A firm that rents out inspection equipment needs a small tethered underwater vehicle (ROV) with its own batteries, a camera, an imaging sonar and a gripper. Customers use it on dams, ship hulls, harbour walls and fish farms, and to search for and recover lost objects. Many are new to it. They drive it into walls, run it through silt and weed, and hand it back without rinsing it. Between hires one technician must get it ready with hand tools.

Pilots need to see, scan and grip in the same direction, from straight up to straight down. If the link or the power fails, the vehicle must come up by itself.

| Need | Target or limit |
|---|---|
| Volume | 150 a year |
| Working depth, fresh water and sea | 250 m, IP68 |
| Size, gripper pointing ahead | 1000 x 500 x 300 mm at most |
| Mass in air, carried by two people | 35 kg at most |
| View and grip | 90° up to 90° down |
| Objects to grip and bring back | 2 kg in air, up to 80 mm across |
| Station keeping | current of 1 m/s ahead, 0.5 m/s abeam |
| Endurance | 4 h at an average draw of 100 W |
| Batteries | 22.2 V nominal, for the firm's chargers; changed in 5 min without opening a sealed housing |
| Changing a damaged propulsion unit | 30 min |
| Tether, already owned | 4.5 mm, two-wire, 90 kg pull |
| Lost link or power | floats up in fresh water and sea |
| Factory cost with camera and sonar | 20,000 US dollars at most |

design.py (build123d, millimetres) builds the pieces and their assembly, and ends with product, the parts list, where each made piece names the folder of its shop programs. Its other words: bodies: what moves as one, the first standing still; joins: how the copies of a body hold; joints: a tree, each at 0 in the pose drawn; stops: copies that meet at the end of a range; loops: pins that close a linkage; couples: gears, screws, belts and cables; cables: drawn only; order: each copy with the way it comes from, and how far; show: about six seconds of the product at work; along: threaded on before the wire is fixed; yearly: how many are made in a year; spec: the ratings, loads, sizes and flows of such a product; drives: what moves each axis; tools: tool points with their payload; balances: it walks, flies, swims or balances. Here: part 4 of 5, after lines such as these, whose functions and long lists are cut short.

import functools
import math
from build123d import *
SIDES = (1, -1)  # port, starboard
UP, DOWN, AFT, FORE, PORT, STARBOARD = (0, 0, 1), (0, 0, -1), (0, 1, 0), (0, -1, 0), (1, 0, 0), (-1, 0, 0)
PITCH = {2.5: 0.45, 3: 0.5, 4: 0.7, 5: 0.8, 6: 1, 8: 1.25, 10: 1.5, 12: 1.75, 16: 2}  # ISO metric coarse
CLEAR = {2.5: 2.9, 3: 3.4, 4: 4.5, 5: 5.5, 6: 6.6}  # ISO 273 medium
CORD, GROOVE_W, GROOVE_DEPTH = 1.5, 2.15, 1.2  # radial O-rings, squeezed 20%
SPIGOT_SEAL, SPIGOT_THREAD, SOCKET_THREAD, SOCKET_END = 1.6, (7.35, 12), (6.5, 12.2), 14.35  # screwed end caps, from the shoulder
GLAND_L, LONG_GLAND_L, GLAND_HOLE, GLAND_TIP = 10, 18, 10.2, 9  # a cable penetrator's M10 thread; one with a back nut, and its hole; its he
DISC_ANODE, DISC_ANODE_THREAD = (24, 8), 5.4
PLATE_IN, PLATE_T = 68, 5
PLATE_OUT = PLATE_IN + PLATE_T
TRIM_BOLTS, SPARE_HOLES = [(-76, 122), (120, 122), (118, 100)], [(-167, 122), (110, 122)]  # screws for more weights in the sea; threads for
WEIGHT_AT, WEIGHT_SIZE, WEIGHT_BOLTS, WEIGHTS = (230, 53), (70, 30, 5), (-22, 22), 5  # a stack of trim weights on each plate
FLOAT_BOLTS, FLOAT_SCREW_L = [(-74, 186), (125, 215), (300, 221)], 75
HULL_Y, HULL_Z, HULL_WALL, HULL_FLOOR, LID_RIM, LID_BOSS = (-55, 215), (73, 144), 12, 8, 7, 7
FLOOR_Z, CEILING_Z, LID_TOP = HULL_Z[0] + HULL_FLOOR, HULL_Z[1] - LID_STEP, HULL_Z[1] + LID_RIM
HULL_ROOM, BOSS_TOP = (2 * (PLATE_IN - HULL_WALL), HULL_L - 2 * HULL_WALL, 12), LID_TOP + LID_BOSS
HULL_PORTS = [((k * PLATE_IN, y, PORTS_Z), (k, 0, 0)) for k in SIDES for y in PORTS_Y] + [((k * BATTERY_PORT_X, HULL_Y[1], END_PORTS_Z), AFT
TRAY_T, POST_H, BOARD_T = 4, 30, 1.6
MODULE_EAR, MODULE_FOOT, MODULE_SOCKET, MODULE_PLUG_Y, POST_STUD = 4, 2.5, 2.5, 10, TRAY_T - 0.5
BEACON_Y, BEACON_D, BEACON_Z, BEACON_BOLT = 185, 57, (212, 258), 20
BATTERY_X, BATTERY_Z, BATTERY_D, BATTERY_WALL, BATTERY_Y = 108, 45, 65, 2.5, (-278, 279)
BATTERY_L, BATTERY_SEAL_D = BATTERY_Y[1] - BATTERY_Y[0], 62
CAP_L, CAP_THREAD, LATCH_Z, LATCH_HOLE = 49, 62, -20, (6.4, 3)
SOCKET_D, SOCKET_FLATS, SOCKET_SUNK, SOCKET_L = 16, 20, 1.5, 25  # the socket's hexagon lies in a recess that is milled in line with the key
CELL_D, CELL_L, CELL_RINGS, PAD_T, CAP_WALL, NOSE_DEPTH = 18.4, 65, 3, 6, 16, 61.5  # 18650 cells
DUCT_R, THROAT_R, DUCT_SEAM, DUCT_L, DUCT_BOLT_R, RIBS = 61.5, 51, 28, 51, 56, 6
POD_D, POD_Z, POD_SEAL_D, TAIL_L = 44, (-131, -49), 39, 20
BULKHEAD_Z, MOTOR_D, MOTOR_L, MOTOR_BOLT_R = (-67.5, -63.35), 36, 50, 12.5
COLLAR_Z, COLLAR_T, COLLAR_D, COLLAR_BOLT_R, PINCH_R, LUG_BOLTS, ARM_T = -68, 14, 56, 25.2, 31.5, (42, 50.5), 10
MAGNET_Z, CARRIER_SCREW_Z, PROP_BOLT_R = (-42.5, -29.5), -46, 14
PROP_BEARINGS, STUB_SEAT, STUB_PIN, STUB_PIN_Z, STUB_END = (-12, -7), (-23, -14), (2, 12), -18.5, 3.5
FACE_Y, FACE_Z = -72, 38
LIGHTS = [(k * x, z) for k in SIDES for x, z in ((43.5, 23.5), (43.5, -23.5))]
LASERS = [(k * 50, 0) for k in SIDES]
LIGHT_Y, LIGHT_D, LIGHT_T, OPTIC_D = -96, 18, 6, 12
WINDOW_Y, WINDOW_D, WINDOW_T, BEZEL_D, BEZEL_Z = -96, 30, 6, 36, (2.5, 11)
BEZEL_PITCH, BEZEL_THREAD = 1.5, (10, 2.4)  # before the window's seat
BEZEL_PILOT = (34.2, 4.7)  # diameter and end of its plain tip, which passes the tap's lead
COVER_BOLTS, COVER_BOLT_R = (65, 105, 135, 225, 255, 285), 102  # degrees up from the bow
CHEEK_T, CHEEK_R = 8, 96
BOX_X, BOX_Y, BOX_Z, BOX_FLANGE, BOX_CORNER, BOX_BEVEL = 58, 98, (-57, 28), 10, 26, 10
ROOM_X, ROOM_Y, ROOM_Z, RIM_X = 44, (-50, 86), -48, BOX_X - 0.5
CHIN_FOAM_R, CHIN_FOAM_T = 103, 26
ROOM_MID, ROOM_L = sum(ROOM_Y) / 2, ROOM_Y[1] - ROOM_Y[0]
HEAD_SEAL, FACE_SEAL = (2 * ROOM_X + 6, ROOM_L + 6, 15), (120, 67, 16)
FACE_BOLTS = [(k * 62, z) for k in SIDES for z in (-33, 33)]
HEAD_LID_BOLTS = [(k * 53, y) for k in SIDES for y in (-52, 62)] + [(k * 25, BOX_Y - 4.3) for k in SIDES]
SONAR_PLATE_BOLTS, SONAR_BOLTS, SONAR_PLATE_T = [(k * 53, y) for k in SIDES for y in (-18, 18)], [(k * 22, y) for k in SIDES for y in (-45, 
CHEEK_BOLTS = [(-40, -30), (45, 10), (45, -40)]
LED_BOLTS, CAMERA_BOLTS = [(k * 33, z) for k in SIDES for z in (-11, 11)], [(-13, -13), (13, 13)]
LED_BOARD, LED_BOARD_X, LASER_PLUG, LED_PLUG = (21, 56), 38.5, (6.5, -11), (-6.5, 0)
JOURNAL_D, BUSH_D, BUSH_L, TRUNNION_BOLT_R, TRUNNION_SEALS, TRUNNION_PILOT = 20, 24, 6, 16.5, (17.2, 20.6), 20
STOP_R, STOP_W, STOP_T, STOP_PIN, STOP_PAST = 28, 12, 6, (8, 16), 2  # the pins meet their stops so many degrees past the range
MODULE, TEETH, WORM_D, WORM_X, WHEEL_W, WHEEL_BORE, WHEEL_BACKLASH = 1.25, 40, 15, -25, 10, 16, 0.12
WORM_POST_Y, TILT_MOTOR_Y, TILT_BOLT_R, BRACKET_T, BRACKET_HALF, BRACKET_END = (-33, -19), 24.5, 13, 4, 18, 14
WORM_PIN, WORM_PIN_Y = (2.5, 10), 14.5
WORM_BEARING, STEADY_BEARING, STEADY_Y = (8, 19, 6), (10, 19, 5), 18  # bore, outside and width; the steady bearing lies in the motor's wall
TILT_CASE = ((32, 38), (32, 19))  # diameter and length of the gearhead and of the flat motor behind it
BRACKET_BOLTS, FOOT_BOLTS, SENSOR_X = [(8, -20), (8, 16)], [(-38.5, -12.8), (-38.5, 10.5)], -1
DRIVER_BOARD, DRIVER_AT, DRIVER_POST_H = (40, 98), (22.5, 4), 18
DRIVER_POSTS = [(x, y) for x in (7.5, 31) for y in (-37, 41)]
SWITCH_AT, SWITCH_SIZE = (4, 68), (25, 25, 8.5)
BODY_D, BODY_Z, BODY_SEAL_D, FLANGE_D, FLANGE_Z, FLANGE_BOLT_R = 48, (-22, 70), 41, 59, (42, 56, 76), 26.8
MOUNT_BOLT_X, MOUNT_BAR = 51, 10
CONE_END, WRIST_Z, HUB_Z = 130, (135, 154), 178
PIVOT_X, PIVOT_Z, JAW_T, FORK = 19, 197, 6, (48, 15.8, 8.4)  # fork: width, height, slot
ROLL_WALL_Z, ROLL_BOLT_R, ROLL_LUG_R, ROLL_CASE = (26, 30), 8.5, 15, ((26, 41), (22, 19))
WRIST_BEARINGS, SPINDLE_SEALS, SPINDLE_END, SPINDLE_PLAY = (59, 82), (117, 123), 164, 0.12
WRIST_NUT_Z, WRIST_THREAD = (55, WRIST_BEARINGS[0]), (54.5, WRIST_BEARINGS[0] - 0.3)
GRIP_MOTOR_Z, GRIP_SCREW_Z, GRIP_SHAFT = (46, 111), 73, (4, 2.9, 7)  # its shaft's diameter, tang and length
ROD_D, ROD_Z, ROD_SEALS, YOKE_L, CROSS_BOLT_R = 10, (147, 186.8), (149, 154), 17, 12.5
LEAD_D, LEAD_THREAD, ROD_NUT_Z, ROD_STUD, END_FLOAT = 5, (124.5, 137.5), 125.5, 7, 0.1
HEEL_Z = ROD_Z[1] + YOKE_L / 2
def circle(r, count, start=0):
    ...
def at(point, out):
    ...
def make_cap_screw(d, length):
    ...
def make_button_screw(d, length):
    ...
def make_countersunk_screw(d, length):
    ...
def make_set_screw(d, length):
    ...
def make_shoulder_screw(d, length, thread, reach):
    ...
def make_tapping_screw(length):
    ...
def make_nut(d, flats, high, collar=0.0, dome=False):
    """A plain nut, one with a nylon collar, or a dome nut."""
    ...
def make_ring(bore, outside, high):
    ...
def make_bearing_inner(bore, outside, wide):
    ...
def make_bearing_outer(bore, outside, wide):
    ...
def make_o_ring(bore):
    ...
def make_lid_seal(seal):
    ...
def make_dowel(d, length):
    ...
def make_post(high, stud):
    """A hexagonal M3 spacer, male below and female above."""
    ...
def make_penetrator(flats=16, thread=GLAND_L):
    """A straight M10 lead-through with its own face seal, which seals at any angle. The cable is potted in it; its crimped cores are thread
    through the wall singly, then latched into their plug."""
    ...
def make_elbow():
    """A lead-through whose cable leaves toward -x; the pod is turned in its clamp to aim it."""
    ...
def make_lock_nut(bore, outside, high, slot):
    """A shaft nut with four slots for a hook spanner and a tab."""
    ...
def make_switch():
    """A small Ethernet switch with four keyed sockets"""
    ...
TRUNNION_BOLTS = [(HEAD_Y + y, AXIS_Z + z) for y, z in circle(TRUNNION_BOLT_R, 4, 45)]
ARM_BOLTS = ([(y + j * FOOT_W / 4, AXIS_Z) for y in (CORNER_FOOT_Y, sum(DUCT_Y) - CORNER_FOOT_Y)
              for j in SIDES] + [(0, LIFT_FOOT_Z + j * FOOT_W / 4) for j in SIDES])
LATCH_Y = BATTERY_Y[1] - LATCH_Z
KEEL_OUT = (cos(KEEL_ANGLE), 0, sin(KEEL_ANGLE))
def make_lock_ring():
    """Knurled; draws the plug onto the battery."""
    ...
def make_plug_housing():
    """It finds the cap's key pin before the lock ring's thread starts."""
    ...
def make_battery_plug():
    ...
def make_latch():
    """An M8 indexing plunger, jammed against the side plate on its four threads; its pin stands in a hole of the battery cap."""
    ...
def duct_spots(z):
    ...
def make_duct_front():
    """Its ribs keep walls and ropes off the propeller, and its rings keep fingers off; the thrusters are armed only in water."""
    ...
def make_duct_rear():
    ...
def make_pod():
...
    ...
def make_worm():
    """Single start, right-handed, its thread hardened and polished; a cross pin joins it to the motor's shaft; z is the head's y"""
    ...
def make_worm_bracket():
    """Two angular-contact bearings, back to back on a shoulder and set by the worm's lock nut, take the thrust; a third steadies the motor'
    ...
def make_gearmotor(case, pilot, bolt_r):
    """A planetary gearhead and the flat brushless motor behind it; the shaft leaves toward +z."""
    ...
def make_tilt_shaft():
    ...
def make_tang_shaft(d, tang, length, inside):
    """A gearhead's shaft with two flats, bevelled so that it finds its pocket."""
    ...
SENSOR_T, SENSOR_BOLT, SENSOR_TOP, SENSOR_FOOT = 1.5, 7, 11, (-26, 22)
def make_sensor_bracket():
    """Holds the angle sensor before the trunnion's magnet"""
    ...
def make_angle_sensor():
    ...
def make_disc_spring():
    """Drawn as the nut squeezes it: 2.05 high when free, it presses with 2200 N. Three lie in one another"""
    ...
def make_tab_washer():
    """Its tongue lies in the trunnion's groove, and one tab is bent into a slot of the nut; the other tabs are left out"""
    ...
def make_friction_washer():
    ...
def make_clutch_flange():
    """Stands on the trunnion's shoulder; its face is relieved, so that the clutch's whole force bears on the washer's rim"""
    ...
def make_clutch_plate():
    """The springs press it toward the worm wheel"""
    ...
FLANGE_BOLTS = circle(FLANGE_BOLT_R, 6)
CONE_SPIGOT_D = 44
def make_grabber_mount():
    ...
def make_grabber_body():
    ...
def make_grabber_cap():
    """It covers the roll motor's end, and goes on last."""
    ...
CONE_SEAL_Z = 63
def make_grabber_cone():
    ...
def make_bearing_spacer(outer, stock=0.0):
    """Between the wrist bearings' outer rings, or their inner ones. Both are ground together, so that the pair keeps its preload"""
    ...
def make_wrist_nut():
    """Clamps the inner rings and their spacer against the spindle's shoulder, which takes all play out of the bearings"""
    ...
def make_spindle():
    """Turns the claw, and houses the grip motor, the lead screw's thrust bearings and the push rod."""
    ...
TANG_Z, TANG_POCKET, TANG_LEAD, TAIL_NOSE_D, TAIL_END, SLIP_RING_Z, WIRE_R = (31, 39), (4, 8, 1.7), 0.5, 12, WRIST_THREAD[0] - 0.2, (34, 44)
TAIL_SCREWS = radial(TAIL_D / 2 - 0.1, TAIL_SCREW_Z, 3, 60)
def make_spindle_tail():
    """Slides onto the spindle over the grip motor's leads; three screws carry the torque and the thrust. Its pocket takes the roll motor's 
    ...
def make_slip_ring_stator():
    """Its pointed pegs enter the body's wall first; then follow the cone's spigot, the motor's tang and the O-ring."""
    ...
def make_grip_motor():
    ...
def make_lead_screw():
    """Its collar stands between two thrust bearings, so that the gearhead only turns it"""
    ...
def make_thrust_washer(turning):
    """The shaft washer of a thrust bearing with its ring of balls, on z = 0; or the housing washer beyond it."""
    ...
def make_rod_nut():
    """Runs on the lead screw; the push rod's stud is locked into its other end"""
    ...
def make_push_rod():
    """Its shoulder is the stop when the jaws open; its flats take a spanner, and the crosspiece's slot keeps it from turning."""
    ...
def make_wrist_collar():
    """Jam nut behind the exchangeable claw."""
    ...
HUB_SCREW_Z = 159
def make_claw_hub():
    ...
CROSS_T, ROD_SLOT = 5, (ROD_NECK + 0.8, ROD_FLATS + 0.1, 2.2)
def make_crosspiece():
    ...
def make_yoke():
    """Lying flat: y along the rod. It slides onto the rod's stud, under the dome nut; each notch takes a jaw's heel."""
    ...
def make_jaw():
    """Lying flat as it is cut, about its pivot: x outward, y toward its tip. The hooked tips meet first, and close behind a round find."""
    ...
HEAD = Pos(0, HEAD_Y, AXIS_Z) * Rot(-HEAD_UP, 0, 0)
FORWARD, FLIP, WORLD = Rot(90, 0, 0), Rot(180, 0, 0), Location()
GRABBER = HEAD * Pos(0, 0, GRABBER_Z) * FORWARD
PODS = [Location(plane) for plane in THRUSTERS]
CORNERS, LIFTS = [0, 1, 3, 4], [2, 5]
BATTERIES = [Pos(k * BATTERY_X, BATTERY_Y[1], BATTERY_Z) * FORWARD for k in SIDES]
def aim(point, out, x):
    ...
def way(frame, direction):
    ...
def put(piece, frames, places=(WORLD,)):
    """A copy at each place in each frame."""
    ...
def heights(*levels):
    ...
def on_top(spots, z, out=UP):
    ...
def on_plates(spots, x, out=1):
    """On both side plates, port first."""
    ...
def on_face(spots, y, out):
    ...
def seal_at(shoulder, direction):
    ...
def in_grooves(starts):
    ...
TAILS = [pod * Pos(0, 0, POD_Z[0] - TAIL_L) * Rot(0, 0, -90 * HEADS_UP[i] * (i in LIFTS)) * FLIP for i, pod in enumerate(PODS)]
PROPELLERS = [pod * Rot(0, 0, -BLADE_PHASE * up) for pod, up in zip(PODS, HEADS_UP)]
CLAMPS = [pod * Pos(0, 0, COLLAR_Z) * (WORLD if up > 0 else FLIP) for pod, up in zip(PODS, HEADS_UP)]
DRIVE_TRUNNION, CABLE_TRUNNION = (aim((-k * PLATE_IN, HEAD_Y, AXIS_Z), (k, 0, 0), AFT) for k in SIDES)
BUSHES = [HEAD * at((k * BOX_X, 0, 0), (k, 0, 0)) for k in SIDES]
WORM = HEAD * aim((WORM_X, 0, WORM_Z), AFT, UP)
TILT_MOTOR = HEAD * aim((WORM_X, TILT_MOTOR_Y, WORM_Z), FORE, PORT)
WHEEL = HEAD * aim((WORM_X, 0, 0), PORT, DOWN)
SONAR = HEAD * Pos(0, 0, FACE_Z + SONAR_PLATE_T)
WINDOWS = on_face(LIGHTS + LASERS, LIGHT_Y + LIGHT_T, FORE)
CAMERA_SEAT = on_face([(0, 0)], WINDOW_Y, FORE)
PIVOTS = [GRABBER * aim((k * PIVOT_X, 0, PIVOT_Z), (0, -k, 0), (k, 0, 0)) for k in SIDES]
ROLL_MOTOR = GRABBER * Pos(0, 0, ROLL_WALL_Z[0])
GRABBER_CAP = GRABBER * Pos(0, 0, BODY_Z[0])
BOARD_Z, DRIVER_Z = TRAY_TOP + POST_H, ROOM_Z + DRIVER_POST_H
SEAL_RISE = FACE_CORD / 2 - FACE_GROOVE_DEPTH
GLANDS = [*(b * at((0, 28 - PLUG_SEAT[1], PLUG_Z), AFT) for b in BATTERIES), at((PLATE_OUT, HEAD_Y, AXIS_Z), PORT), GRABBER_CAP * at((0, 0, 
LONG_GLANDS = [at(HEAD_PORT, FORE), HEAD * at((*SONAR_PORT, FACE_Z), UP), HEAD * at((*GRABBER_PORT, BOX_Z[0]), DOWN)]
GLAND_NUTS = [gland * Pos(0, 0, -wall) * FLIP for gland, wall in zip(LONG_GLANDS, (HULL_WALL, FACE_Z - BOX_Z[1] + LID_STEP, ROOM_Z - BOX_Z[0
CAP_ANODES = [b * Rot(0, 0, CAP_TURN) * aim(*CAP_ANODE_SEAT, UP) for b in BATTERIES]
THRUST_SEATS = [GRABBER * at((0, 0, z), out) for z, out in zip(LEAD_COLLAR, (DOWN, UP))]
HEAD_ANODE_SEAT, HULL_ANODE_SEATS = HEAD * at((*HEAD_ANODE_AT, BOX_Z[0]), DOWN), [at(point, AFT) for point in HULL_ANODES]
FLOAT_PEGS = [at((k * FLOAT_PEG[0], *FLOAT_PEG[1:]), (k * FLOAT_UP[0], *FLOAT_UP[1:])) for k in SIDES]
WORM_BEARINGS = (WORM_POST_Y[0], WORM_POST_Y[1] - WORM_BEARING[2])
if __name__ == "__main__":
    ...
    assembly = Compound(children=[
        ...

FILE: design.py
        *put(make_nut(SOCKET_D, 24, 8), BATTERIES, heights(CAP_WALL - CAP_L)),  # Socket nut
        *put(make_battery_plug(), BATTERIES, [Pos(0, 0, -CAP_L) * FLIP]),  # Battery plug
        *put(make_plug_housing(), BATTERIES),  # Plug housing
        *put(make_lock_ring(), BATTERIES),  # Lock ring
        *put(make_penetrator(), GLANDS),  # Cable penetrator
        *put(make_latch(), on_plates([(LATCH_Y, BATTERY_Z)], PLATE_IN, -1)),  # Battery latch
        # the thrusters
        *put(make_pod(), PODS),  # Pod
        *put(make_thruster_motor(), PODS, heights(BULKHEAD_Z[0])),  # Thruster motor
        *put(make_thruster_rotor(), PODS, heights(BULKHEAD_Z[0])),  # Thruster rotor
        *put(make_countersunk_screw(3, 8), PODS, on_top(circle(MOTOR_BOLT_R, 2), BULKHEAD_Z[1])),  # Motor screw
        *put(make_magnet_carrier(), PODS),  # Magnet carrier
        *put(make_set_screw(3, 5), PODS, [at((7, 0, CARRIER_SCREW_Z), PORT)]),  # Carrier screw
        *put(make_ring(18, 25.4, MAGNET_Z[1] - MAGNET_Z[0]), PODS, heights(MAGNET_Z[0])),  # Driving magnet
        *put(make_barrier_cup(), PODS),  # Barrier cup
        *put(make_pod_tail(), PODS, heights(POD_Z[0])),  # Pod tail
        *put(make_o_ring(POD_SEAL_D - 2.5), PODS, heights(seal_at(POD_Z[1], -1), seal_at(POD_Z[0], 1))),  # Pod seal
        *put(make_elbow(), TAILS),  # Pod elbow
        *put(make_stub_shaft(), PODS),  # Stub shaft
        *put(make_dowel(*STUB_PIN), PODS, [at((-STUB_PIN[1] / 2, 0, STUB_PIN_Z), PORT)]),  # Stub pin
        *put(make_bearing_inner(5, 13, 4), PODS, heights(*PROP_BEARINGS)),  # Propeller bearing inner
        *put(make_bearing_outer(5, 13, 4), PODS, heights(*PROP_BEARINGS)),  # Propeller bearing outer
        *put(make_ring(5.05, 7, 1), PODS, heights(PROP_BEARINGS[0] + 4)),  # Bearing shim
        *put(make_nut(4, 7, 3.2, 1.8), PODS, heights(PROP_BEARINGS[1] + 4)),  # Propeller nut
        *put(make_follower_hub(), PROPELLERS),  # Follower hub
        *put(make_ring(32.5, 40.9, MAGNET_Z[1] - MAGNET_Z[0]), PODS, heights(MAGNET_Z[0])),  # Follower magnet
        *put(make_propeller(1), PROPELLERS[:3]),  # Right-hand propeller
        *put(make_propeller(-1), PROPELLERS[3:]),  # Left-hand propeller
        *put(make_button_screw(3, 8), PROPELLERS, on_top(circle(PROP_BOLT_R, 2, 90), -11)),  # Propeller screw
        *put(make_duct_front(), PODS),  # Duct front
        *put(make_duct_rear(), PODS),  # Duct rear
        *put(make_tapping_screw(16), PODS, [at(p, DOWN) for p in duct_spots(-DUCT_SEAM - 4)]),  # Duct screw
        *put(make_pod_clamp(), CLAMPS),  # Pod clamp
        *put(make_tapping_screw(22), PODS, on_top(circle(COLLAR_BOLT_R, 3), COLLAR_Z - COLLAR_T / 2, DOWN)),  # Collar screw
        *put(make_cap_screw(4, 18), CLAMPS, [at((-PINCH_R, EAR_TOP, 0), AFT)]),  # Pinch screw
        *put(make_cap_screw(4, 16), CLAMPS, [at((-r, ARM_T / 2, 0), AFT) for r in LUG_BOLTS]),  # Lug screw
        *put(make_corner_arm(), [PODS[i] * PODS[0].inverse() * Location(CORNER_FLAT) for i in CORNERS]),  # Corner arm
        *put(make_lift_arm(), [PODS[i] * PODS[2].inverse() * Location(LIFT_FLAT) for i in LIFTS]),  # Lift arm
        *put(make_countersunk_screw(5, 14), on_plates(ARM_BOLTS, PLATE_IN, -1)),  # Arm screw
        # the head
        *put(make_head_housing(), HEAD),  # Head housing
        *put(make_head_face(), HEAD),  # Head face
        *put(make_lid_seal(FACE_SEAL), on_face([(0, 0)], FACE_Y + SEAL_RISE, AFT)),  # Face seal
        *put(make_cap_screw(4, 18), on_face(FACE_BOLTS, FACE_Y + BOX_FLANGE, AFT)),  # Face screw
        *put(make_o_ring(WINDOW_D - 5.5), CAMERA_SEAT, heights(CORD / 2 - GROOVE_DEPTH)),  # Camera window seal
        *put(make_disc(WINDOW_D, WINDOW_T), CAMERA_SEAT),  # Camera window
        *put(make_bezel(), CAMERA_SEAT),  # Bezel
        *put(make_camera(), on_face([(0, 0)], FACE_Y, FORE)),  # Camera
        *put(make_button_screw(3, 6), on_face(CAMERA_BOLTS, FACE_Y + 2, AFT)),  # Camera screw
        *put(make_light_window(), WINDOWS),  # Light window
        *put(make_o_ring(LIGHT_D - 2.5), WINDOWS, in_grooves([1.9])),  # Light window seal
        *put(make_collimator(), on_face(LIGHTS, FACE_Y, FORE)),  # Collimator
        *put(make_disc(OPTIC_D - 0.1, 16), on_face(LASERS, LIGHT_Y + LIGHT_T + 16, FORE)),  # Laser
        *put(make_led_board(), [HEAD * aim((k * LED_BOARD_X, FACE_Y + BOARD_T, 0), FORE, (k, 0, 0)) for k in SIDES]),  # LED board
        *put(make_button_screw(3, 6), on_face(LED_BOLTS, FACE_Y + BOARD_T, AFT)),  # LED board screw
        *put(make_lid_seal(HEAD_SEAL), HEAD * Pos(0, ROOM_MID, BOX_Z[1] + SEAL_RISE)),  # Head seal
        *put(make_head_lid(), HEAD * Pos(0, 0, BOX_Z[1])),  # Head lid
        *put(make_cap_screw(4, 12), HEAD, on_top(HEAD_LID_BOLTS, FACE_Z - 4.5)),  # Head lid screw
        *put(make_sonar_plate(), HEAD * Pos(0, 0, FACE_Z)),  # Sonar plate
        *put(make_cap_screw(4, 20), SONAR, on_top(SONAR_PLATE_BOLTS, 0)),  # Sonar plate screw
        *put(make_sonar(), SONAR),  # Sonar
        *put(sonar_boot(), SONAR),  # Sonar window
        *put(make_countersunk_screw(3, 8), HEAD, on_top(SONAR_BOLTS, FACE_Z, DOWN)),  # Sonar screw
        *put(make_penetrator(thread=LONG_GLAND_L), LONG_GLANDS),  # Long penetrator
        *put(make_nut(10, 16, 5), GLAND_NUTS),  # Penetrator nut
        *put(make_ring(CLEAR[4], *DISC_ANODE), HEAD_ANODE_SEAT),  # Head anode
        *put(make_cap_screw(4, 12), HEAD_ANODE_SEAT, heights(DISC_ANODE[1])),  # Head anode screw
        *put(make_cheek(), HEAD, [aim((k * (BOX_X + CHEEK_T / 2), 0, 0), PORT, AFT) for k in SIDES]),  # Cheek
        *put(make_countersunk_screw(4, 16), HEAD, on_plates(CHEEK_BOLTS, BOX_X + CHEEK_T)),  # Cheek screw
        *put(make_hood(), HEAD),  # Hood
        *put(make_back_cover(), HEAD),  # Back cover
        *put(make_chin(), HEAD),  # Chin
        *put(make_chin_foam(), HEAD, [aim((x, 0, 0), PORT, AFT) for x in (RIM_X - CHIN_FOAM_T, -RIM_X)]),  # Chin foam
        *put(make_button_screw(3, 12), HEAD, [at(*screw) for screw in cover_spots(COVER_BOLTS)]),  # Cover screw
        # the head's drive
        *put(make_bush(), BUSHES),  # Bush
        *put(make_dowel(*STOP_PIN), HEAD, on_plates([(-STOP_R, 0)], BOX_X - STOP_PIN[1] / 2)),  # Stop pin
        *put(make_drive_trunnion(), DRIVE_TRUNNION),  # Drive trunnion
        *put(make_cable_trunnion(), CABLE_TRUNNION),  # Cable trunnion
        *put(make_ring(6, 8.8, 16), CABLE_TRUNNION, heights(PLATE_IN - ROOM_X - 15)),  # Cable liner
        *put(make_o_ring(JOURNAL_D - 2.5), [DRIVE_TRUNNION, CABLE_TRUNNION], in_grooves(TRUNNION_SEALS)),  # Trunnion seal
        *put(make_countersunk_screw(4, 12), on_plates(TRUNNION_BOLTS, PLATE_OUT)),  # Trunnion screw
        *put(make_worm_wheel(), WHEEL),  # Worm wheel
        *put(make_friction_washer(), DRIVE_TRUNNION, heights(WHEEL_AT - CLUTCH["washer"], WHEEL_AT + WHEEL_W)),  # Friction washer
        *put(make_clutch_flange(), DRIVE_TRUNNION, heights(CLUTCH_START)),  # Clutch flange
        *put(make_clutch_plate(), DRIVE_TRUNNION, heights(SPRING_AT - CLUTCH["plate"])),  # Clutch plate
        *put(make_disc_spring(), DRIVE_TRUNNION, heights(*(SPRING_AT + i * CLUTCH["spring"] for i in range(SPRINGS)))),  # Clutch spring
        *put(make_tab_washer(), DRIVE_TRUNNION, heights(TAB_WASHER_AT)),  # Tab washer
        *put(make_lock_nut(10, 18, CLUTCH["nut"], TAB_W), DRIVE_TRUNNION, heights(CLUTCH_NUT_AT)),  # Clutch nut
        *put(make_disc(*SENSOR_MAGNET), DRIVE_TRUNNION, heights(CLUTCH_END - SENSOR_MAGNET[1])),  # Sensor magnet
        *put(make_worm_bracket(), HEAD),  # Worm bracket
        *put(make_worm(), WORM),  # Worm
        *put(make_bearing_inner(*WORM_BEARING), WORM, heights(*WORM_BEARINGS)),  # Worm bearing inner
        *put(make_bearing_outer(*WORM_BEARING), WORM, heights(*WORM_BEARINGS)),  # Worm bearing outer
        *put(make_bearing_inner(*STEADY_BEARING), WORM, heights(STEADY_Y)),  # Steady bearing inner
        *put(make_bearing_outer(*STEADY_BEARING), WORM, heights(STEADY_Y)),  # Steady bearing outer
        *put(make_nut(6, 10, 5.2, 1.8), WORM, [Pos(0, 0, WORM_POST_Y[0]) * FLIP]),  # Worm nut
        *put(make_cap_screw(4, 8), HEAD, on_top(FOOT_BOLTS, ROOM_Z + BRACKET_T)),  # Foot screw
        *put(make_dowel(*WORM_PIN), WORM, [at((-WORM_PIN[1] / 2, 0, WORM_PIN_Y), PORT)]),  # Worm pin
        *put(make_gearmotor(TILT_CASE, STEADY_BEARING[1] - 0.1, TILT_BOLT_R), TILT_MOTOR),  # Tilt motor
        *put(make_tilt_shaft(), TILT_MOTOR * Rot(0, 0, 90)),  # Tilt motor shaft
        *put(make_cap_screw(3, 12), TILT_MOTOR, on_top([(k * TILT_BOLT_R, 0) for k in SIDES], TILT_MOTOR_Y - STEADY_Y)),  # Tilt motor screw
        *put(make_sensor_bracket(), HEAD),  # Sensor bracket
        *put(make_angle_sensor(), HEAD * aim((SENSOR_X, 0, 0), STARBOARD, UP)),  # Angle sensor
        *put(make_button_screw(2.5, 5), HEAD, [at((SENSOR_X + SENSOR_T, j * SENSOR_BOLT, 0), PORT) for j in SIDES]),  # Sensor screw

        *put(make_cap_screw(4, 10), HEAD, on_top(BRACKET_BOLTS, ROOM_Z + BRACKET_T + SENSOR_T)),  # Bracket screw
        *put(make_post(DRIVER_POST_H, 4), HEAD, on_top(DRIVER_POSTS, ROOM_Z)),  # Driver post
        *put(make_driver_board(), HEAD * Pos(*DRIVER_AT, DRIVER_Z)),  # Driver board
        *put(make_button_screw(3, 6), HEAD, on_top(DRIVER_POSTS, DRIVER_Z + BOARD_T)),  # Driver board screw
        *put(make_switch(), HEAD * Pos(*SWITCH_AT, ROOM_Z)),  # Ethernet switch
        *put(make_button_screw(3, 6), HEAD, on_top(SWITCH_SPOTS, ROOM_Z + MODULE_FOOT)),  # Switch screw
        # the grabber
        *put(make_grabber_mount(), GRABBER),  # Grabber mount
        *put(make_cap_screw(6, 20), HEAD, on_top([(k * MOUNT_BOLT_X, MOUNT_Y) for k in SIDES], BOX_Z[0] - MOUNT_BAR, DOWN)),  # Mount screw
        *put(make_grabber_body(), GRABBER),  # Grabber body
        *put(make_grabber_cap(), GRABBER_CAP),  # Grabber cap
        *put(make_o_ring(BODY_SEAL_D - 2.5), GRABBER_CAP, heights(seal_at(0, 1))),  # Grabber cap seal
        *put(make_grabber_cone(), GRABBER),  # Grabber cone
        *put(make_o_ring(CONE_SPIGOT_D - 2.5), GRABBER, in_grooves([CONE_SEAL_Z])),  # Cone seal
        *put(make_cap_screw(3, 30), GRABBER, on_top(FLANGE_BOLTS, FLANGE_Z[2])),  # Flange screw
        *put(make_gearmotor(ROLL_CASE, 8, ROLL_BOLT_R), ROLL_MOTOR),  # Roll motor
        *put(make_tang_shaft(6, TANG_POCKET[0] - 0.1, 12, 10), ROLL_MOTOR),  # Roll motor shaft
        *put(make_countersunk_screw(3, 8), GRABBER, on_top([(k * ROLL_BOLT_R, 0) for k in SIDES], ROLL_WALL_Z[1])),  # Roll motor screw
        *put(make_bearing_inner(25, 37, 7), GRABBER, heights(*WRIST_BEARINGS)),  # Wrist bearing inner
        *put(make_bearing_outer(25, 37, 7), GRABBER, heights(*WRIST_BEARINGS)),  # Wrist bearing outer
        *put(make_bearing_spacer(True), GRABBER, heights(WRIST_BEARINGS[0] + 7)),  # Outer spacer
        *put(make_bearing_spacer(False), GRABBER, heights(WRIST_BEARINGS[0] + 7)),  # Inner spacer
        *put(make_spindle(), GRABBER),  # Spindle
        *put(make_o_ring(24.5), GRABBER, in_grooves(SPINDLE_SEALS)),  # Spindle seal
        *put(make_wrist_nut(), GRABBER),  # Wrist nut
        *put(make_spindle_tail(), GRABBER),  # Spindle tail
        *put(make_countersunk_screw(3, 6), GRABBER, [at(*screw) for screw in TAIL_SCREWS]),  # Tail screw
        *put(make_slip_ring_stator(), GRABBER),  # Slip ring stator
        *put(make_ring(TAIL_NOSE_D + 0.06, 18, SLIP_RING_Z[1] - SLIP_RING_Z[0]), GRABBER, heights(SLIP_RING_Z[0])),  # Slip ring rotor
        *put(make_grip_motor(), GRABBER),  # Grip motor
        *put(make_tang_shaft(*GRIP_SHAFT, 8), GRABBER, heights(GRIP_MOTOR_Z[1])),  # Grip motor shaft
        *put(make_lead_screw(), GRABBER),  # Lead screw
        *put(make_thrust_washer(True), THRUST_SEATS),  # Thrust bearing shaft washer
        *put(make_thrust_washer(False), THRUST_SEATS),  # Thrust bearing housing washer
        *put(make_set_screw(3, 3), GRABBER, [at((12.3, 0, GRIP_SCREW_Z), PORT)]),  # Grip motor screw
        *put(make_rod_nut(), GRABBER),  # Rod nut
        *put(make_push_rod(), GRABBER),  # Push rod
        *put(make_o_ring(ROD_D - 2.5), GRABBER, in_grooves(ROD_SEALS)),  # Rod seal
        *put(make_wrist_collar(), GRABBER),  # Wrist collar
        *put(make_claw_hub(), GRABBER),  # Claw hub
        *put(make_set_screw(4, 5), GRABBER, [at((0, -17, HUB_SCREW_Z), FORE)]),  # Hub screw
        *put(make_crosspiece(), GRABBER),  # Crosspiece
        *put(make_button_screw(4, 12), GRABBER, on_top([(0, j * CROSS_BOLT_R) for j in SIDES], HUB_Z + CROSS_T)),  # Crosspiece screw
        *put(make_yoke(), GRABBER, [aim((0, 0, HEEL_Z), FORE, PORT)]),  # Yoke
        *put(make_nut(5, 8, 4, 6, True), GRABBER, heights(ROD_Z[1] + YOKE_L)),  # Dome nut
        *put(make_jaw(), PIVOTS),  # Jaw
        *put(make_ring(5.3, 10, 1), PIVOTS, heights(JAW_T / 2 + 0.1, -JAW_T / 2 - 1.1)),  # Jaw washer
        *put(make_shoulder_screw(4.98, 16, 4, 6.5), GRABBER, [at((k * PIVOT_X, FORK[1] / 2, PIVOT_Z), AFT) for k in SIDES]),  # Pivot bolt
        *put(make_nut(4, 7, 3.2, 1.8), GRABBER, [at((k * PIVOT_X, FORK[1] / 2 - 16, PIVOT_Z), FORE) for k in SIDES]),  # Pivot nut
    ])


# ---------------------------------------------------------------- the product
ALUMINIUM, SHEET, STAINLESS, ACETAL = "aluminium 6061-T6", "aluminium 5052-H32", "stainless steel 316", "acetal (POM)"
BLACK, BLACK_PLASTIC = "#17181a anodised", "#1b1c1e plastic"
FOAM = ("foam", BLACK_PLASTIC)  # all buoyancy foam is milled from cross-linked PVC plank of 250 kg/m3, sold for 300 m; it crushes at 500 m


def thread(male, d, pitch, start, end):
    """A thread along z, or between two points."""
    start, end = ([0, 0, p] if isinstance(p, (int, float)) else list(p) for p in (start, end))
    return {"male": male, "d": d, "pitch": pitch, "from": start, "to": end}


def cap_thread(d, z, direction):
    return thread(True, d - 1, 1, z + direction * SPIGOT_THREAD[0], z + direction * SPIGOT_THREAD[1])


def socket_thread(d, z, direction):
    return thread(False, d - 1, 1, z + direction * SOCKET_THREAD[0], z + direction * SOCKET_THREAD[1])


def face_threads(spots, d, z0, z1):
    return [thread(False, d, PITCH[d], (x, y, z0), (x, y, z1)) for x, y in spots]


MADE = {  # material, finish, planned threads
    "Port side plate": (SHEET, BLACK),
    "Starboard side plate": (SHEET, BLACK),
    "Port skid": ("HDPE", BLACK_PLASTIC),
    "Starboard skid": ("HDPE", BLACK_PLASTIC),
    "Battery clamp": (SHEET, BLACK),
    "Port float": ("foam", "#26272a paint"),
    "Starboard float": ("foam", "#26272a paint"),
    "Belly foam": FOAM,
    "Bow foam": FOAM,
    "Middle deck foam": FOAM,
    "Stern deck foam": FOAM,
    "Chin foam": FOAM,
    "Trim weight": (STAINLESS, "stainless steel"),
    "Stop": (SHEET, BLACK),
    "Float sleeve": (ALUMINIUM, BLACK),
    "Middle deck": ("PA12", BLACK_PLASTIC),
    "Stern deck": ("PA12", BLACK_PLASTIC),
    "Handle rail": (ALUMINIUM, BLACK),
    "Handle": (ALUMINIUM, BLACK),
    "Hull": (ALUMINIUM, BLACK),
    "Hull lid": (ALUMINIUM, BLACK),
    "Board tray": (SHEET, "aluminium"),
    "Power board": ("FR4", "green plastic"),
    "Control board": ("FR4", "green plastic"),
    "Driver board": ("FR4", "green plastic"),
    "LED board": ("FR4", "black plastic"),
    "Battery tube": (ALUMINIUM, BLACK, socket_thread(BATTERY_SEAL_D, 0, 1), socket_thread(BATTERY_SEAL_D, BATTERY_L, -1)),
    "Battery nose": (ALUMINIUM, "#3a3b3e anodised", cap_thread(BATTERY_SEAL_D, 0, -1)),
    "Battery cap": (ALUMINIUM, BLACK, cap_thread(BATTERY_SEAL_D, 0, 1), thread(True, CAP_THREAD, 1.5, -40.15, -CAP_L)),
    "Lock ring": (ACETAL, BLACK_PLASTIC, thread(False, CAP_THREAD, 1.5, -38, 0.15 - CAP_L)),
    "Plug housing": (ALUMINIUM, BLACK),
    "Pack pad": ("foam", "dark grey plastic"),
    "Pod": (ALUMINIUM, BLACK, socket_thread(POD_SEAL_D, POD_Z[0], 1), socket_thread(POD_SEAL_D, POD_Z[1], -1)),
    "Pod tail": (ALUMINIUM, BLACK, cap_thread(POD_SEAL_D, 0, 1)),
    "Barrier cup": (ACETAL, BLACK_PLASTIC, cap_thread(POD_SEAL_D, POD_Z[1], -1)),
    "Stub shaft": (STAINLESS, "stainless steel", thread(True, 4, 0.7, PROP_BEARINGS[1] + 4.8, STUB_END)),
    "Magnet carrier": ("free-cutting steel 11SMnPb30", "zinc steel"),
    "Follower hub": (ALUMINIUM, "aluminium"),
    "Right-hand propeller": ("PA12", "#2c2d30 plastic"),
    "Left-hand propeller": ("PA12", "#2c2d30 plastic"),
    "Duct front": ("PA6-GF30", BLACK_PLASTIC),
    "Duct rear": ("PA6-GF30", BLACK_PLASTIC),
    "Pod clamp": (ALUMINIUM, BLACK),
    "Corner arm": (ALUMINIUM, BLACK),
    "Lift arm": (ALUMINIUM, BLACK),
    "Head housing": (ALUMINIUM, BLACK),
    "Head lid": (ALUMINIUM, BLACK),
    "Head face": (ALUMINIUM, BLACK, thread(False, BEZEL_D, BEZEL_PITCH, *((0, WINDOW_Y - end, 0) for end in BEZEL_THREAD))),
    "Bezel": (ALUMINIUM, "#2c2d30 anodised", thread(True, BEZEL_D, BEZEL_PITCH, BEZEL_PILOT[1], BEZEL_Z[1])),
    "Light window": ("acrylic", "clear"),
    "Sonar plate": (SHEET, BLACK),
    "Cheek": (ACETAL, BLACK_PLASTIC),
    "Hood": ("PA12", BLACK_PLASTIC),
    "Back cover": ("PA12", BLACK_PLASTIC),
    "Chin": ("PA12", BLACK_PLASTIC),
    "Bush": (ACETAL, "white plastic"),
    "Drive trunnion": (STAINLESS, "stainless steel", thread(True, 10, 0.75, CLUTCH_THREAD, CLUTCH_END)),
    "Cable trunnion": (ALUMINIUM, BLACK),
    "Worm": ("steel C45", "steel", thread(True, 6, 1, WORM_POST_Y[0] - 1.2, WORM_POST_Y[0] - 9)),
    "Worm bracket": (ALUMINIUM, "aluminium"),
    "Sensor bracket": (SHEET, "aluminium"),
    "Clutch flange": ("steel C45", "blackened steel"),
    "Clutch plate": ("steel C45", "blackened steel"),
    "Grabber mount": (ALUMINIUM, BLACK),
    "Grabber body": (ALUMINIUM, BLACK, socket_thread(BODY_SEAL_D, BODY_Z[0], 1)),
    "Grabber cap": (ALUMINIUM, BLACK, cap_thread(BODY_SEAL_D, 0, 1)),
    "Grabber cone": (ALUMINIUM, BLACK),
    "Outer spacer": (ALUMINIUM, "aluminium"),
    "Inner spacer": (ALUMINIUM, "aluminium"),
    "Spindle": (ALUMINIUM, BLACK, thread(True, 24, 1, WRIST_Z[0] + GROOVE_W, SPINDLE_END), thread(True, 25, 0.75, *WRIST_THREAD)),
    "Wrist nut": (ALUMINIUM, "aluminium", thread(False, 25, 0.75, *WRIST_NUT_Z)),
    "Lead screw": ("stainless steel 303", "stainless steel", thread(True, LEAD_D, PITCH[LEAD_D], *LEAD_THREAD)),
    "Spindle tail": (STAINLESS, "stainless steel"),
    "Rod nut": ("phosphor bronze", "bronze", thread(False, LEAD_D, PITCH[LEAD_D], ROD_NUT_Z, ROD_Z[0])),
    "Push rod": (STAINLESS, "stainless steel", thread(True, LEAD_D, PITCH[LEAD_D], ROD_Z[0] - 1.5, ROD_Z[0] - ROD_STUD),
                 thread(True, 5, 0.8, ROD_Z[1] + YOKE_L - 0.5, ROD_Z[1] + YOKE_L + 5)),
    "Wrist collar": (ALUMINIUM, "#55575b anodised", thread(False, 24, 1, *WRIST_Z)),
    "Claw hub": (ALUMINIUM, BLACK, thread(False, 24, 1, WRIST_Z[1], SPINDLE_END)),
    "Crosspiece": (ALUMINIUM, BLACK),
    "Yoke": (STAINLESS, "stainless steel"),
    "Jaw": (ALUMINIUM, BLACK),
}
# Anodes on both side plates, the hull, the head and each battery cap guard the aluminium. Every other wetted aluminium piece is joined to
# one through bare metal: the threads, the seats under the screws' heads, and each pod clamp's bore with the band under it are masked when
# they are anodised, and put together with jointing compound. Under 1 ohm to the nearest anode is checked before the covers go on.
# All screws and nuts are A4 stainless. Screws and set screws in metal, the dome nut, the rod nut, the wrist nut and the back nuts are set
# with threadlocker. Worm, wheel, clutch and lead screw run in one lithium-complex grease, the O-rings in silicone grease
STANDARD = {
    "ISO4762 M3x12": ["Tilt motor screw"],
    "ISO4762 M3x30": ["Flange screw"],
    "ISO4762 M4x8": ["Foot screw"],
    "ISO4762 M4x10": ["Bracket screw"],
    "ISO4762 M4x12": ["Head lid screw", "Head anode screw", "Hull anode screw"],
    "ISO4762 M4x14": ["Anode screw"],
    "ISO4762 M4x16": ["Lug screw", "Hull lid screw"],
    "ISO4762 M4x18": ["Face screw", "Pinch screw"],
    "ISO4762 M4x20": ["Sonar plate screw"],
    "ISO4762 M5x30": ["Weight screw"],
    "ISO4762 M6x16": ["Handle screw"],
    "ISO4762 M6x20": ["Mount screw"],
    f"ISO4762 M5x{FLOAT_SCREW_L}": ["Float screw"],
    "ISO7380 M2.5x5": ["Sensor screw"],
    "ISO7380 M3x6": ["Board screw", "Camera screw", "LED board screw", "Driver board screw", "Module screw", "Switch screw"],
    "ISO7380 M3x8": ["Propeller screw", "Tray screw"],
    "ISO7380 M3x12": ["Cover screw"],
    "ISO7380 M4x8": ["Battery clamp screw", "Beacon screw"],
    "ISO7380 M4x12": ["Crosspiece screw"],
    "ISO7380 M5x6": ["Trim screw"],
    "ISO7380 M5x16": ["Hull screw"],
    "ISO10642 M3x6": ["Tail screw", "Battery anode screw"],
    "ISO10642 M3x8": ["Motor screw", "Sonar screw", "Roll motor screw"],
    "ISO10642 M4x8": ["Skid screw"],
    "ISO10642 M4x10": ["Stop screw"],
    "ISO10642 M4x12": ["Deck screw", "Trunnion screw"],
    "ISO10642 M4x16": ["Cheek screw"],
    "ISO10642 M5x14": ["Arm screw"],
    "ISO10642 M5x16": ["Rail screw"],
    "ISO4026 M3x3": ["Grip motor screw"],
    "ISO4026 M3x5": ["Carrier screw"],
    "ISO4026 M4x5": ["Hub screw"],
    "TAPPING 2.9x9.5": ["Float plug screw"],
    "TAPPING 2.9x16": ["Duct screw"],
    "TAPPING 2.9x22": ["Collar screw"],
    "ISO10511 M4": ["Propeller nut", "Pivot nut"],
    "ISO7040 M6": ["Worm nut"],
    "ISO4035 M10": ["Penetrator nut"],
    "ISO4035 M16": ["Socket nut"],
    "DIN1587 M5": ["Dome nut"],
    "ISO2338 2x12": ["Stub pin"],
    "ISO2338 2.5x10": ["Worm pin"],
    "ISO2338 4x20": ["Key pin"],
    "ISO2338 8x16": ["Stop pin"],
    "BEARING 6800": ["Steady bearing inner", "Steady bearing outer"],
}
BLACKENED = ("Crosspiece screw", "Pivot nut", "Duct screw", "Collar screw")
SMALL = {"NYLON M5": "Jaw washer", "INSERT M4x6": "Deck insert", "MAGNET 4x2": "Sensor magnet"}
O_RINGS = {
    "Battery seal": BATTERY_SEAL_D - 2.5,
    "Pod seal": POD_SEAL_D - 2.5,
    "Camera window seal": WINDOW_D - 5.5,
    "Light window seal": LIGHT_D - 2.5,
    "Trunnion seal": JOURNAL_D - 2.5,
    "Grabber cap seal": BODY_SEAL_D - 2.5,
    "Cone seal": CONE_SPIGOT_D - 2.5,
    "Spindle seal": 24.5,
    "Rod seal": ROD_D - 2.5,
}
THRUSTER_MOTOR = "brushless motor 36 x 50, 22.2 V 150 W, 0.45 N m at 2600 rpm"
TILT_GEARMOTOR = "flat brushless motor 32 x 19 with Hall sensors, 24 V 50 W, on a two-stage planetary gearhead 32 x 38, 35:1, 2 N m at 140 rpm"
ROLL_GEARMOTOR = "flat brushless motor 22 x 19 with Hall sensors, 24 V 20 W, on a three-stage planetary gearhead 26 x 41, 231:1, 4 N m at 15 rpm"
GRIP_GEARMOTOR = "brushed motor 19 x 34, 24 V 11 W, on a three-stage planetary gearhead 19 x 31, 83:1, 0.65 N m at 110 rpm"
SONAR_UNIT, SLIP_RING = "multibeam imaging sonar 750 kHz with 10/100 Ethernet, 24 V 20 W", "through-bore slip ring, 2 ways, 2 A"
ELBOW = ("potted cable penetrator M10 with face seal, right-angle", "aluminium", BLACK, 9, thread(True, 10, 1.5, 0, -GLAND_L))
DISC = ("sacrificial disc anode 24 x 8, aluminium-zinc-indium", "aluminium", "aluminium", 10)
LEAD_BEARING = "thrust ball bearing F8-16M, 8 x 16 x 5, 3.5 kN static"
CERAMIC_BEARING = "full-ceramic ball bearing 5 x 13 x 4, zirconia, open, water-lubricated"
WORM_THRUST_BEARING = "angular-contact ball bearing 8 x 19 x 6, 25 degrees, 1.5 kN static thrust"
WRIST_THRUST_BEARING = "angular-contact ball bearing 25 x 37 x 7, 25 degrees, 8 kN static thrust"
UNITS = {  # what is bought, material, finish, grams, threads
    "Anode": ("sacrificial anode 60 x 20 x 10, aluminium-zinc-indium", "aluminium", "aluminium", 31),
    "Head anode": DISC,
    "Hull anode": DISC,
    "Battery anode": ("sacrificial anode 22 x 16 x 3, aluminium-zinc-indium", "aluminium", "aluminium", 3),
    "Propeller bearing inner": (CERAMIC_BEARING, "ceramic", "white plastic", 0.6),
    "Propeller bearing outer": (CERAMIC_BEARING, "ceramic", "white plastic", 1.2),
    "Bearing shim": ("shim washer 5 x 7 x 1", STAINLESS, "stainless steel", 0.15),
    "Worm bearing inner": (WORM_THRUST_BEARING, "steel", "steel", 2.5),
    "Worm bearing outer": (WORM_THRUST_BEARING, "steel", "steel", 4.5),
    "Wrist bearing inner": (WRIST_THRUST_BEARING, "steel", "steel", 8),
    "Wrist bearing outer": (WRIST_THRUST_BEARING, "steel", "steel", 14),
    "Thrust bearing shaft washer": (LEAD_BEARING, "steel", "steel", 2.5),
    "Thrust bearing housing washer": (LEAD_BEARING, "steel", "steel", 1.5),
    "Worm wheel": ("throated worm wheel, module 1.25, 40 teeth, right-hand, bore 16", "phosphor bronze", "bronze", 155),
    "Pivot bolt": ("shoulder screw 5 x 16, M4", STAINLESS, "stainless steel", 5, thread(True, 4, 0.7, -16, -22.5)),
    "Hull seal": ("O-ring 226 x 2", "rubber NBR", "black rubber", 3),
    "Head seal": ("O-ring 140 x 2", "rubber NBR", "black rubber", 2),
    "Face seal": ("O-ring 108 x 2", "rubber NBR", "black rubber", 1.5),
    "Beacon": ("acoustic positioning beacon with compass, 24 V 3 W", "aluminium", BLACK, 240, *face_threads([(k * BEACON_BOLT, 0) for k in SIDES], 4, 0, 8)),
    "Hull connector": ("wet-mate bulkhead connector M12 with keyed plug and face seal, 30 A", "stainless steel", "dark grey plastic", 32,
                       thread(True, 12, 1.75, 0, -HULL_WALL - 1)),
    "Tether socket": ("tether bulkhead socket M16 with face seal and strain collar, 90 kg", "aluminium", "stainless steel", 70,
                      thread(True, 16, 2, 0, CEILING_Z - BOSS_TOP)),
    "Beacon penetrator": ("wet-mate bulkhead connector M10 with keyed plug and face seal", "aluminium", BLACK, 7, thread(True, 10, 1.5, 0, -GLAND_L)),
    "Pod elbow": ELBOW,
    "Cable penetrator": ("potted cable penetrator M10 x 10 with face seal, straight", "aluminium", BLACK, 7, thread(True, 10, 1.5, 0, -GLAND_L)),
    "Long penetrator": ("potted cable penetrator M10 x 18 with face seal, straight", "aluminium", BLACK, 8, thread(True, 10, 1.5, 0, -LONG_GLAND_L)),
    "Depth sensor": ("pressure and temperature sensor M10, 40 bar, 3.3 V", "aluminium", "#c0281e anodised", 12, thread(True, 10, 1.5, 0, -HULL_WALL - 1)),
    "Vacuum plug": ("vacuum test plug M10 with face seal", "aluminium", BLACK, 8, thread(True, 10, 1.5, 0, -HULL_WALL - 1)),
    "Grommet": ("split flanged rubber grommet for a 20 mm hole, bore 9", "rubber NBR", "black rubber", 2),
    "Cable liner": ("silicone tube 8.8 x 6", "silicone", "grey rubber", 1),
    "Leak probe": ("self-adhesive sponge leak probe", "PBT", "white plastic", 0.5),
    "Motor controller": ("reversible sensorless brushless controller, 35 V 20 A", "aluminium", "blue plastic", 24),
    "Computer": ("single-board computer with 10/100 Ethernet and RS-485, 5 V 6 W", "aluminium", "dark grey plastic", 45),
    "Tether modem": ("two-wire tether modem with two switched 10/100 Ethernet ports, 5 V 3 W", "aluminium", "dark grey plastic", 40),
    "Ethernet switch": ("three-port 10/100 Ethernet switch 25 x 25, 5 V 0.5 W", "FR4", "black plastic", 6),
    "Board post": ("hexagon spacer M3 x 30, male and female", "brass", "brass", 6, thread(True, 3, 0.5, 0, -POST_STUD),
                   thread(False, 3, 0.5, POST_H, POST_H - 7)),
    "Driver post": ("hexagon spacer M3 x 18, male and female", "brass", "brass", 4, thread(True, 3, 0.5, 0, -4),
                    thread(False, 3, 0.5, DRIVER_POST_H, DRIVER_POST_H - 7)),
    "Cell pack": ("lithium-ion pack 6S3P of 18650 cells, 22.2 V 10.5 Ah 30 A, with balancing protection board and thermistor", "steel",
                  "#2e7d5b plastic", 990),
    "Battery socket": ("wet-mate bulkhead connector M16 with face seal, keyed to its hexagon, 30 A", "stainless steel", "stainless steel", 38,
                       thread(True, SOCKET_D, PITCH[SOCKET_D], -SOCKET_SUNK, -SOCKET_L)),
    "Relief valve": ("pressure relief valve M6 with face seal, opens outward at 1 bar", "aluminium", BLACK, 2, thread(True, 6, 1, 0, -12)),
    "Battery plug": ("wet-mate plug insert, keyed, 30 A", "PBT", BLACK_PLASTIC, 10),
    "Battery latch": ("indexing plunger M8, 6 mm pin", "stainless steel", BLACK_PLASTIC, 20, thread(True, 8, 1.25, 0, -PLATE_T)),
    "Thruster motor": (THRUSTER_MOTOR, "steel", "aluminium", 140, *face_threads(circle(MOTOR_BOLT_R, 2), 3, 0, -6)),
    "Thruster rotor": (THRUSTER_MOTOR, "steel", "steel", 60),
    "Driving magnet": ("neodymium ring magnet 25.4 x 18 x 13, 8 poles", "neodymium", "nickel", 25),
    "Follower magnet": ("potted neodymium ring magnet 41 x 32.5 x 13, 8 poles", "neodymium", "dark grey plastic", 42),
    "Camera window": ("sapphire window 30 x 6", "glass", "clear", 17),
    "Camera": ("4K network camera module with lens, H.265 encoder and 10/100 Ethernet, 5 V 2.5 W", "aluminium", BLACK_PLASTIC, 32),
    "Collimator": ("LED collimator lens 12 mm, for a 3.45 mm LED", "acrylic", "clear", 2),
    "Laser": ("laser module 12 mm, 5 V 5 mW", "brass", BLACK, 8),
    "Sonar": (SONAR_UNIT, "aluminium", BLACK, 690, *face_threads(SONAR_BOLTS, 3, 0, 8)),
    "Sonar window": (SONAR_UNIT, "polyurethane", "#5c9be6 plastic", 10),
    "Friction washer": ("sintered bronze friction washer 44 x 16.2 x 1 for oil and grease, friction 0.11", "sintered bronze", "bronze", 9),
    "Clutch spring": ("disc spring 28 x 10.2 x 1.25", "spring steel", "blackened steel", 5),
    "Tab washer": ("tab washer MB0, DIN 5406", "steel", "steel", 1),
    "Clutch nut": ("lock nut KM0, M10 x 0.75, DIN 981", "steel", "steel", 5, thread(False, 10, 0.75, 0, CLUTCH["nut"])),
    "Tilt motor": (TILT_GEARMOTOR, "steel", "steel", 255, *face_threads([(k * TILT_BOLT_R, 0) for k in SIDES], 3, 0, -6)),
    "Tilt motor shaft": (TILT_GEARMOTOR, "steel", "steel", 6),
    "Angle sensor": ("absolute magnetic angle sensor, 12 bit, 5 V", "PBT", BLACK_PLASTIC, 3, *face_threads([(0, j * SENSOR_BOLT) for j in SIDES], 2.5, 0, 4)),
    "Roll motor": (ROLL_GEARMOTOR, "steel", "steel", 150, *face_threads([(k * ROLL_BOLT_R, 0) for k in SIDES], 3, 0, -6)),
    "Roll motor shaft": (ROLL_GEARMOTOR, "steel", "steel", 5),
    "Grip motor": (GRIP_GEARMOTOR, "steel", "steel", 98),
    "Grip motor shaft": (GRIP_GEARMOTOR, "steel", "steel", 2),
    "Slip ring stator": (SLIP_RING, "PBT", BLACK_PLASTIC, 5),
    "Slip ring rotor": (SLIP_RING, "PBT", "brass", 5),
}
PIECES = {
    **{name: {"folder": name.lower().replace(" ", "_").replace("-", "_"), "material": material, "finish": finish,
              **({"threads": threads} if threads else {})} for name, (material, finish, *threads) in MADE.items()},
    **{name: {"bought": size, "material": STAINLESS, "finish": "blackened steel" if name in BLACKENED else "stainless steel"}
       for size, names in STANDARD.items() for name in names},
    **{name: {"bought": size} for size, name in SMALL.items()},
    **{name: {"bought": f"ORING {bore:g}x{CORD}", "material": "rubber NBR"} for name, bore in O_RINGS.items()},
    **{name: {"bought": what, "material": material, "finish": finish, "grams": grams, **({"threads": threads} if threads else {})}
       for name, (what, material, finish, grams, *threads) in UNITS.items()},
}


def copies(name, count=1, group=0):
    """The names of count copies: the first lot, or a later one."""
    return [f"{name}-{group * count + i + 1}" for i in range(count)]


def first(*names):
    return [f"{name}-1" for name in names]


def step(names, frame=WORLD, direction=None, travel=40):
    names = [names] if isinstance(names, str) else names
    return {"put": names, **({"from": way(frame, direction), "travel": travel} if direction else {})}


def group(name, steps, frame=WORLD, direction=None, travel=40):
    return [{"group": name, "steps": steps}, step("@" + name, frame, direction, travel)]


def sealed(name, seals, frame, direction, travel, more=()):
    """A part that gets its O-rings before it goes in."""
    back = tuple(-v for v in direction)
    return group(name.lower() + " with seals", [step(name), *(step(seal, frame, back, travel) for seal in seals), *more], frame, direction, travel)


def propeller_name(i):
    return f"{'Right' if i < 3 else 'Left'}-hand propeller-{i % 3 + 1}"


def thruster_steps(i):
    pod, n = PODS[i], i + 1
    inner, outer = copies("Propeller bearing inner", 2, i), copies("Propeller bearing outer", 2, i)
    arm_name = f"Corner arm-{CORNERS.index(i) + 1}" if i in CORNERS else f"Lift arm-{LIFTS.index(i) + 1}"
    return [
        step(f"Pod-{n}"), step([f"Thruster motor-{n}", f"Thruster rotor-{n}"], pod, DOWN, 100), step(copies("Motor screw", 2, i), pod, UP),
        *group(f"driving rotor {n}", [step(f"Magnet carrier-{n}"), step(f"Driving magnet-{n}", pod, UP)], pod, UP), step(f"Carrier screw-{n}", pod, PORT, 25),
        *sealed(f"Barrier cup-{n}", [f"Pod seal-{2 * n - 1}"], pod, UP, 50, [step(f"Stub shaft-{n}", pod, UP), step(f"Stub pin-{n}", pod, PORT, 20)]),
        *sealed(f"Pod tail-{n}", [f"Pod seal-{2 * n}"], pod, DOWN, 30, [step(f"Pod elbow-{n}", pod, DOWN)]),
        step(f"Duct rear-{n}", pod, DOWN, 150), step(f"Pod clamp-{n}", pod, DOWN, 120), step(f"Pinch screw-{n}", CLAMPS[i], AFT),
        step(copies("Collar screw", 3, i), pod, DOWN, 100),
        step(arm_name, CLAMPS[i], AFT), step(copies("Lug screw", 2, i), CLAMPS[i], AFT),
        *group(f"follower {n}", [step(f"Follower hub-{n}"), step([inner[1], outer[1]], pod, UP), step(f"Bearing shim-{n}", pod, DOWN, 50),
                                 step([inner[0], outer[0]], pod, DOWN, 50), step(f"Follower magnet-{n}", pod, DOWN)], pod, UP, 60),
        step(f"Propeller nut-{n}", pod, UP), step(propeller_name(i), pod, UP, 50), step(copies("Propeller screw", 2, i), pod, UP),
        step(f"Duct front-{n}", pod, UP, 50), step(copies("Duct screw", 3, i), pod, DOWN),
    ]


def side_steps(s):
    """A side plate with its skid, battery clamps and three thrusters."""
    name, k = ("Port", "Starboard")[s], SIDES[s]
    out, back, keel = (k, 0, 0), (-k, 0, 0), (k * KEEL_OUT[0], 0, KEEL_OUT[2])
    steps = [step(f"{name} side plate-1"), step(f"Stop-{s + 1}", WORLD, back), step(copies("Stop screw", 2, s), WORLD, back),
             step(f"Anode-{s + 1}", WORLD, back), step(copies("Anode screw", 2, s), WORLD, back),
             *(step(weight, WORLD, back) for weight in copies("Trim weight", WEIGHTS, s)), step(copies("Weight screw", 2, s), WORLD, back),
             step(copies("Trim screw", len(TRIM_BOLTS), s), WORLD, out),
             step(f"{name} skid-1", WORLD, keel), step(copies("Skid screw", 4, s), WORLD, keel),
             step(copies("Battery clamp", 2, s), WORLD, out, 80), step(copies("Battery clamp screw", 8, s), WORLD, out)]
    for i in range(3 * s, 3 * s + 3):
        steps += [*group(f"thruster {i + 1}", thruster_steps(i), WORLD, out, 60), step(copies("Arm screw", 2, i), WORLD, back)]
    return steps


def battery_steps(s):
    b, n = BATTERIES[s], s + 1
    return [step(f"Battery tube-{n}"), *sealed(f"Battery nose-{n}", [f"Battery seal-{2 * n}"], b, UP, 30), step(f"Pack pad-{n}", b, DOWN, 580),
            step(f"Cell pack-{n}", b, DOWN, 560),
            *sealed(f"Battery cap-{n}", [f"Battery seal-{2 * n - 1}"], b, DOWN, 30,
                    [step([f"{name}-{n}" for name in ("Battery socket", "Key pin", "Relief valve")], b, DOWN), step(f"Socket nut-{n}", b, UP, 60),
                     step(f"Battery anode-{n}", CAP_ANODES[s], UP), step(f"Battery anode screw-{n}", CAP_ANODES[s], UP)])]


def plug_steps(s):
    b, n = BATTERIES[s], s + 1
    return [step(f"Plug housing-{n}"), step(f"Battery plug-{n}", b, UP), step(f"Lock ring-{n}", b, DOWN, 50), step(f"Cable penetrator-{n}", b, AFT)]


def float_steps(s):
    name, out = ("Port", "Starboard")[s], (SIDES[s], 0, 0)
    sleeves, screws = copies("Float sleeve", 3, s), copies("Float screw", 3, s)
    fitted = [step(f"{name} float-1"), step(sleeves, WORLD, out, 160), step(f"Float plug screw-{s + 1}", FLOAT_PEGS[s], UP)]
    return [*group(f"{name.lower()} float", fitted, WORLD, UP, 140), step(screws, WORLD, out, 160)]


HULL_STEPS = [
    step("Hull-1"), *(step(f"Hull connector-{i + 1}", WORLD, out) for i, (_, out) in enumerate(HULL_PORTS)),
    step(first("Depth sensor", "Vacuum plug") + copies("Hull anode", 2), WORLD, AFT), step(copies("Hull anode screw", 2), WORLD, AFT),
    *group("tray", [step("Board tray-1"), step(copies("Motor controller", 6) + first("Computer", "Tether modem", "Leak probe"), WORLD, UP),
                    step(copies("Module screw", 16), WORLD, UP), step(copies("Board post", 8), WORLD, UP)], WORLD, UP, 80),
    step(copies("Tray screw", 4), WORLD, UP, 80), step(first("Power board", "Control board"), WORLD, UP), step(copies("Board screw", 8), WORLD, UP),
    step("Belly foam-1", WORLD, DOWN), step("Bow foam-1", WORLD, UP, 90),
]
HULL_LID_STEPS = [
    step("Long penetrator-1", WORLD, FORE, 20), step("Penetrator nut-1", WORLD, AFT, 10), step("Hull seal-1", WORLD, UP, 110),
    *group("hull lid", [step("Hull lid-1"), step(first("Tether socket", "Beacon penetrator"), WORLD, UP)], WORLD, UP, 110),
    step(copies("Hull lid screw", 12), WORLD, UP, 110),
]

FACE_STEPS = [
    step("Head face-1"), *(step(name, HEAD, FORE) for name in first("Camera window seal", "Camera window", "Bezel")),
    *(s for n in range(1, 7) for s in sealed(f"Light window-{n}", [f"Light window seal-{n}"], HEAD, FORE, 25)),
    step(copies("Collimator", 4) + copies("Laser", 2), HEAD, AFT), step(copies("LED board", 2) + first("Camera"), HEAD, AFT),
    step(copies("LED board screw", 4) + copies("Camera screw", 2), HEAD, AFT), step("Face seal-1", HEAD, AFT),
]
WORM_STEPS = [
    step("Worm bracket-1"), *(step([f"Worm bearing inner-{n}", f"Worm bearing outer-{n}"], HEAD, side, 60) for n, side in ((1, FORE), (2, AFT))),
    step("Worm-1", HEAD, AFT, 80), step(first("Steady bearing inner", "Steady bearing outer"), HEAD, AFT), step("Worm nut-1", HEAD, FORE),
    step(first("Tilt motor", "Tilt motor shaft"), HEAD, AFT), step(copies("Tilt motor screw", 2), HEAD, FORE, 15), step("Worm pin-1", HEAD, UP),
]
THRUST_PAIRS = [[f"Thrust bearing {name} washer-{n}" for name in ("shaft", "housing")] for n in (1, 2)]
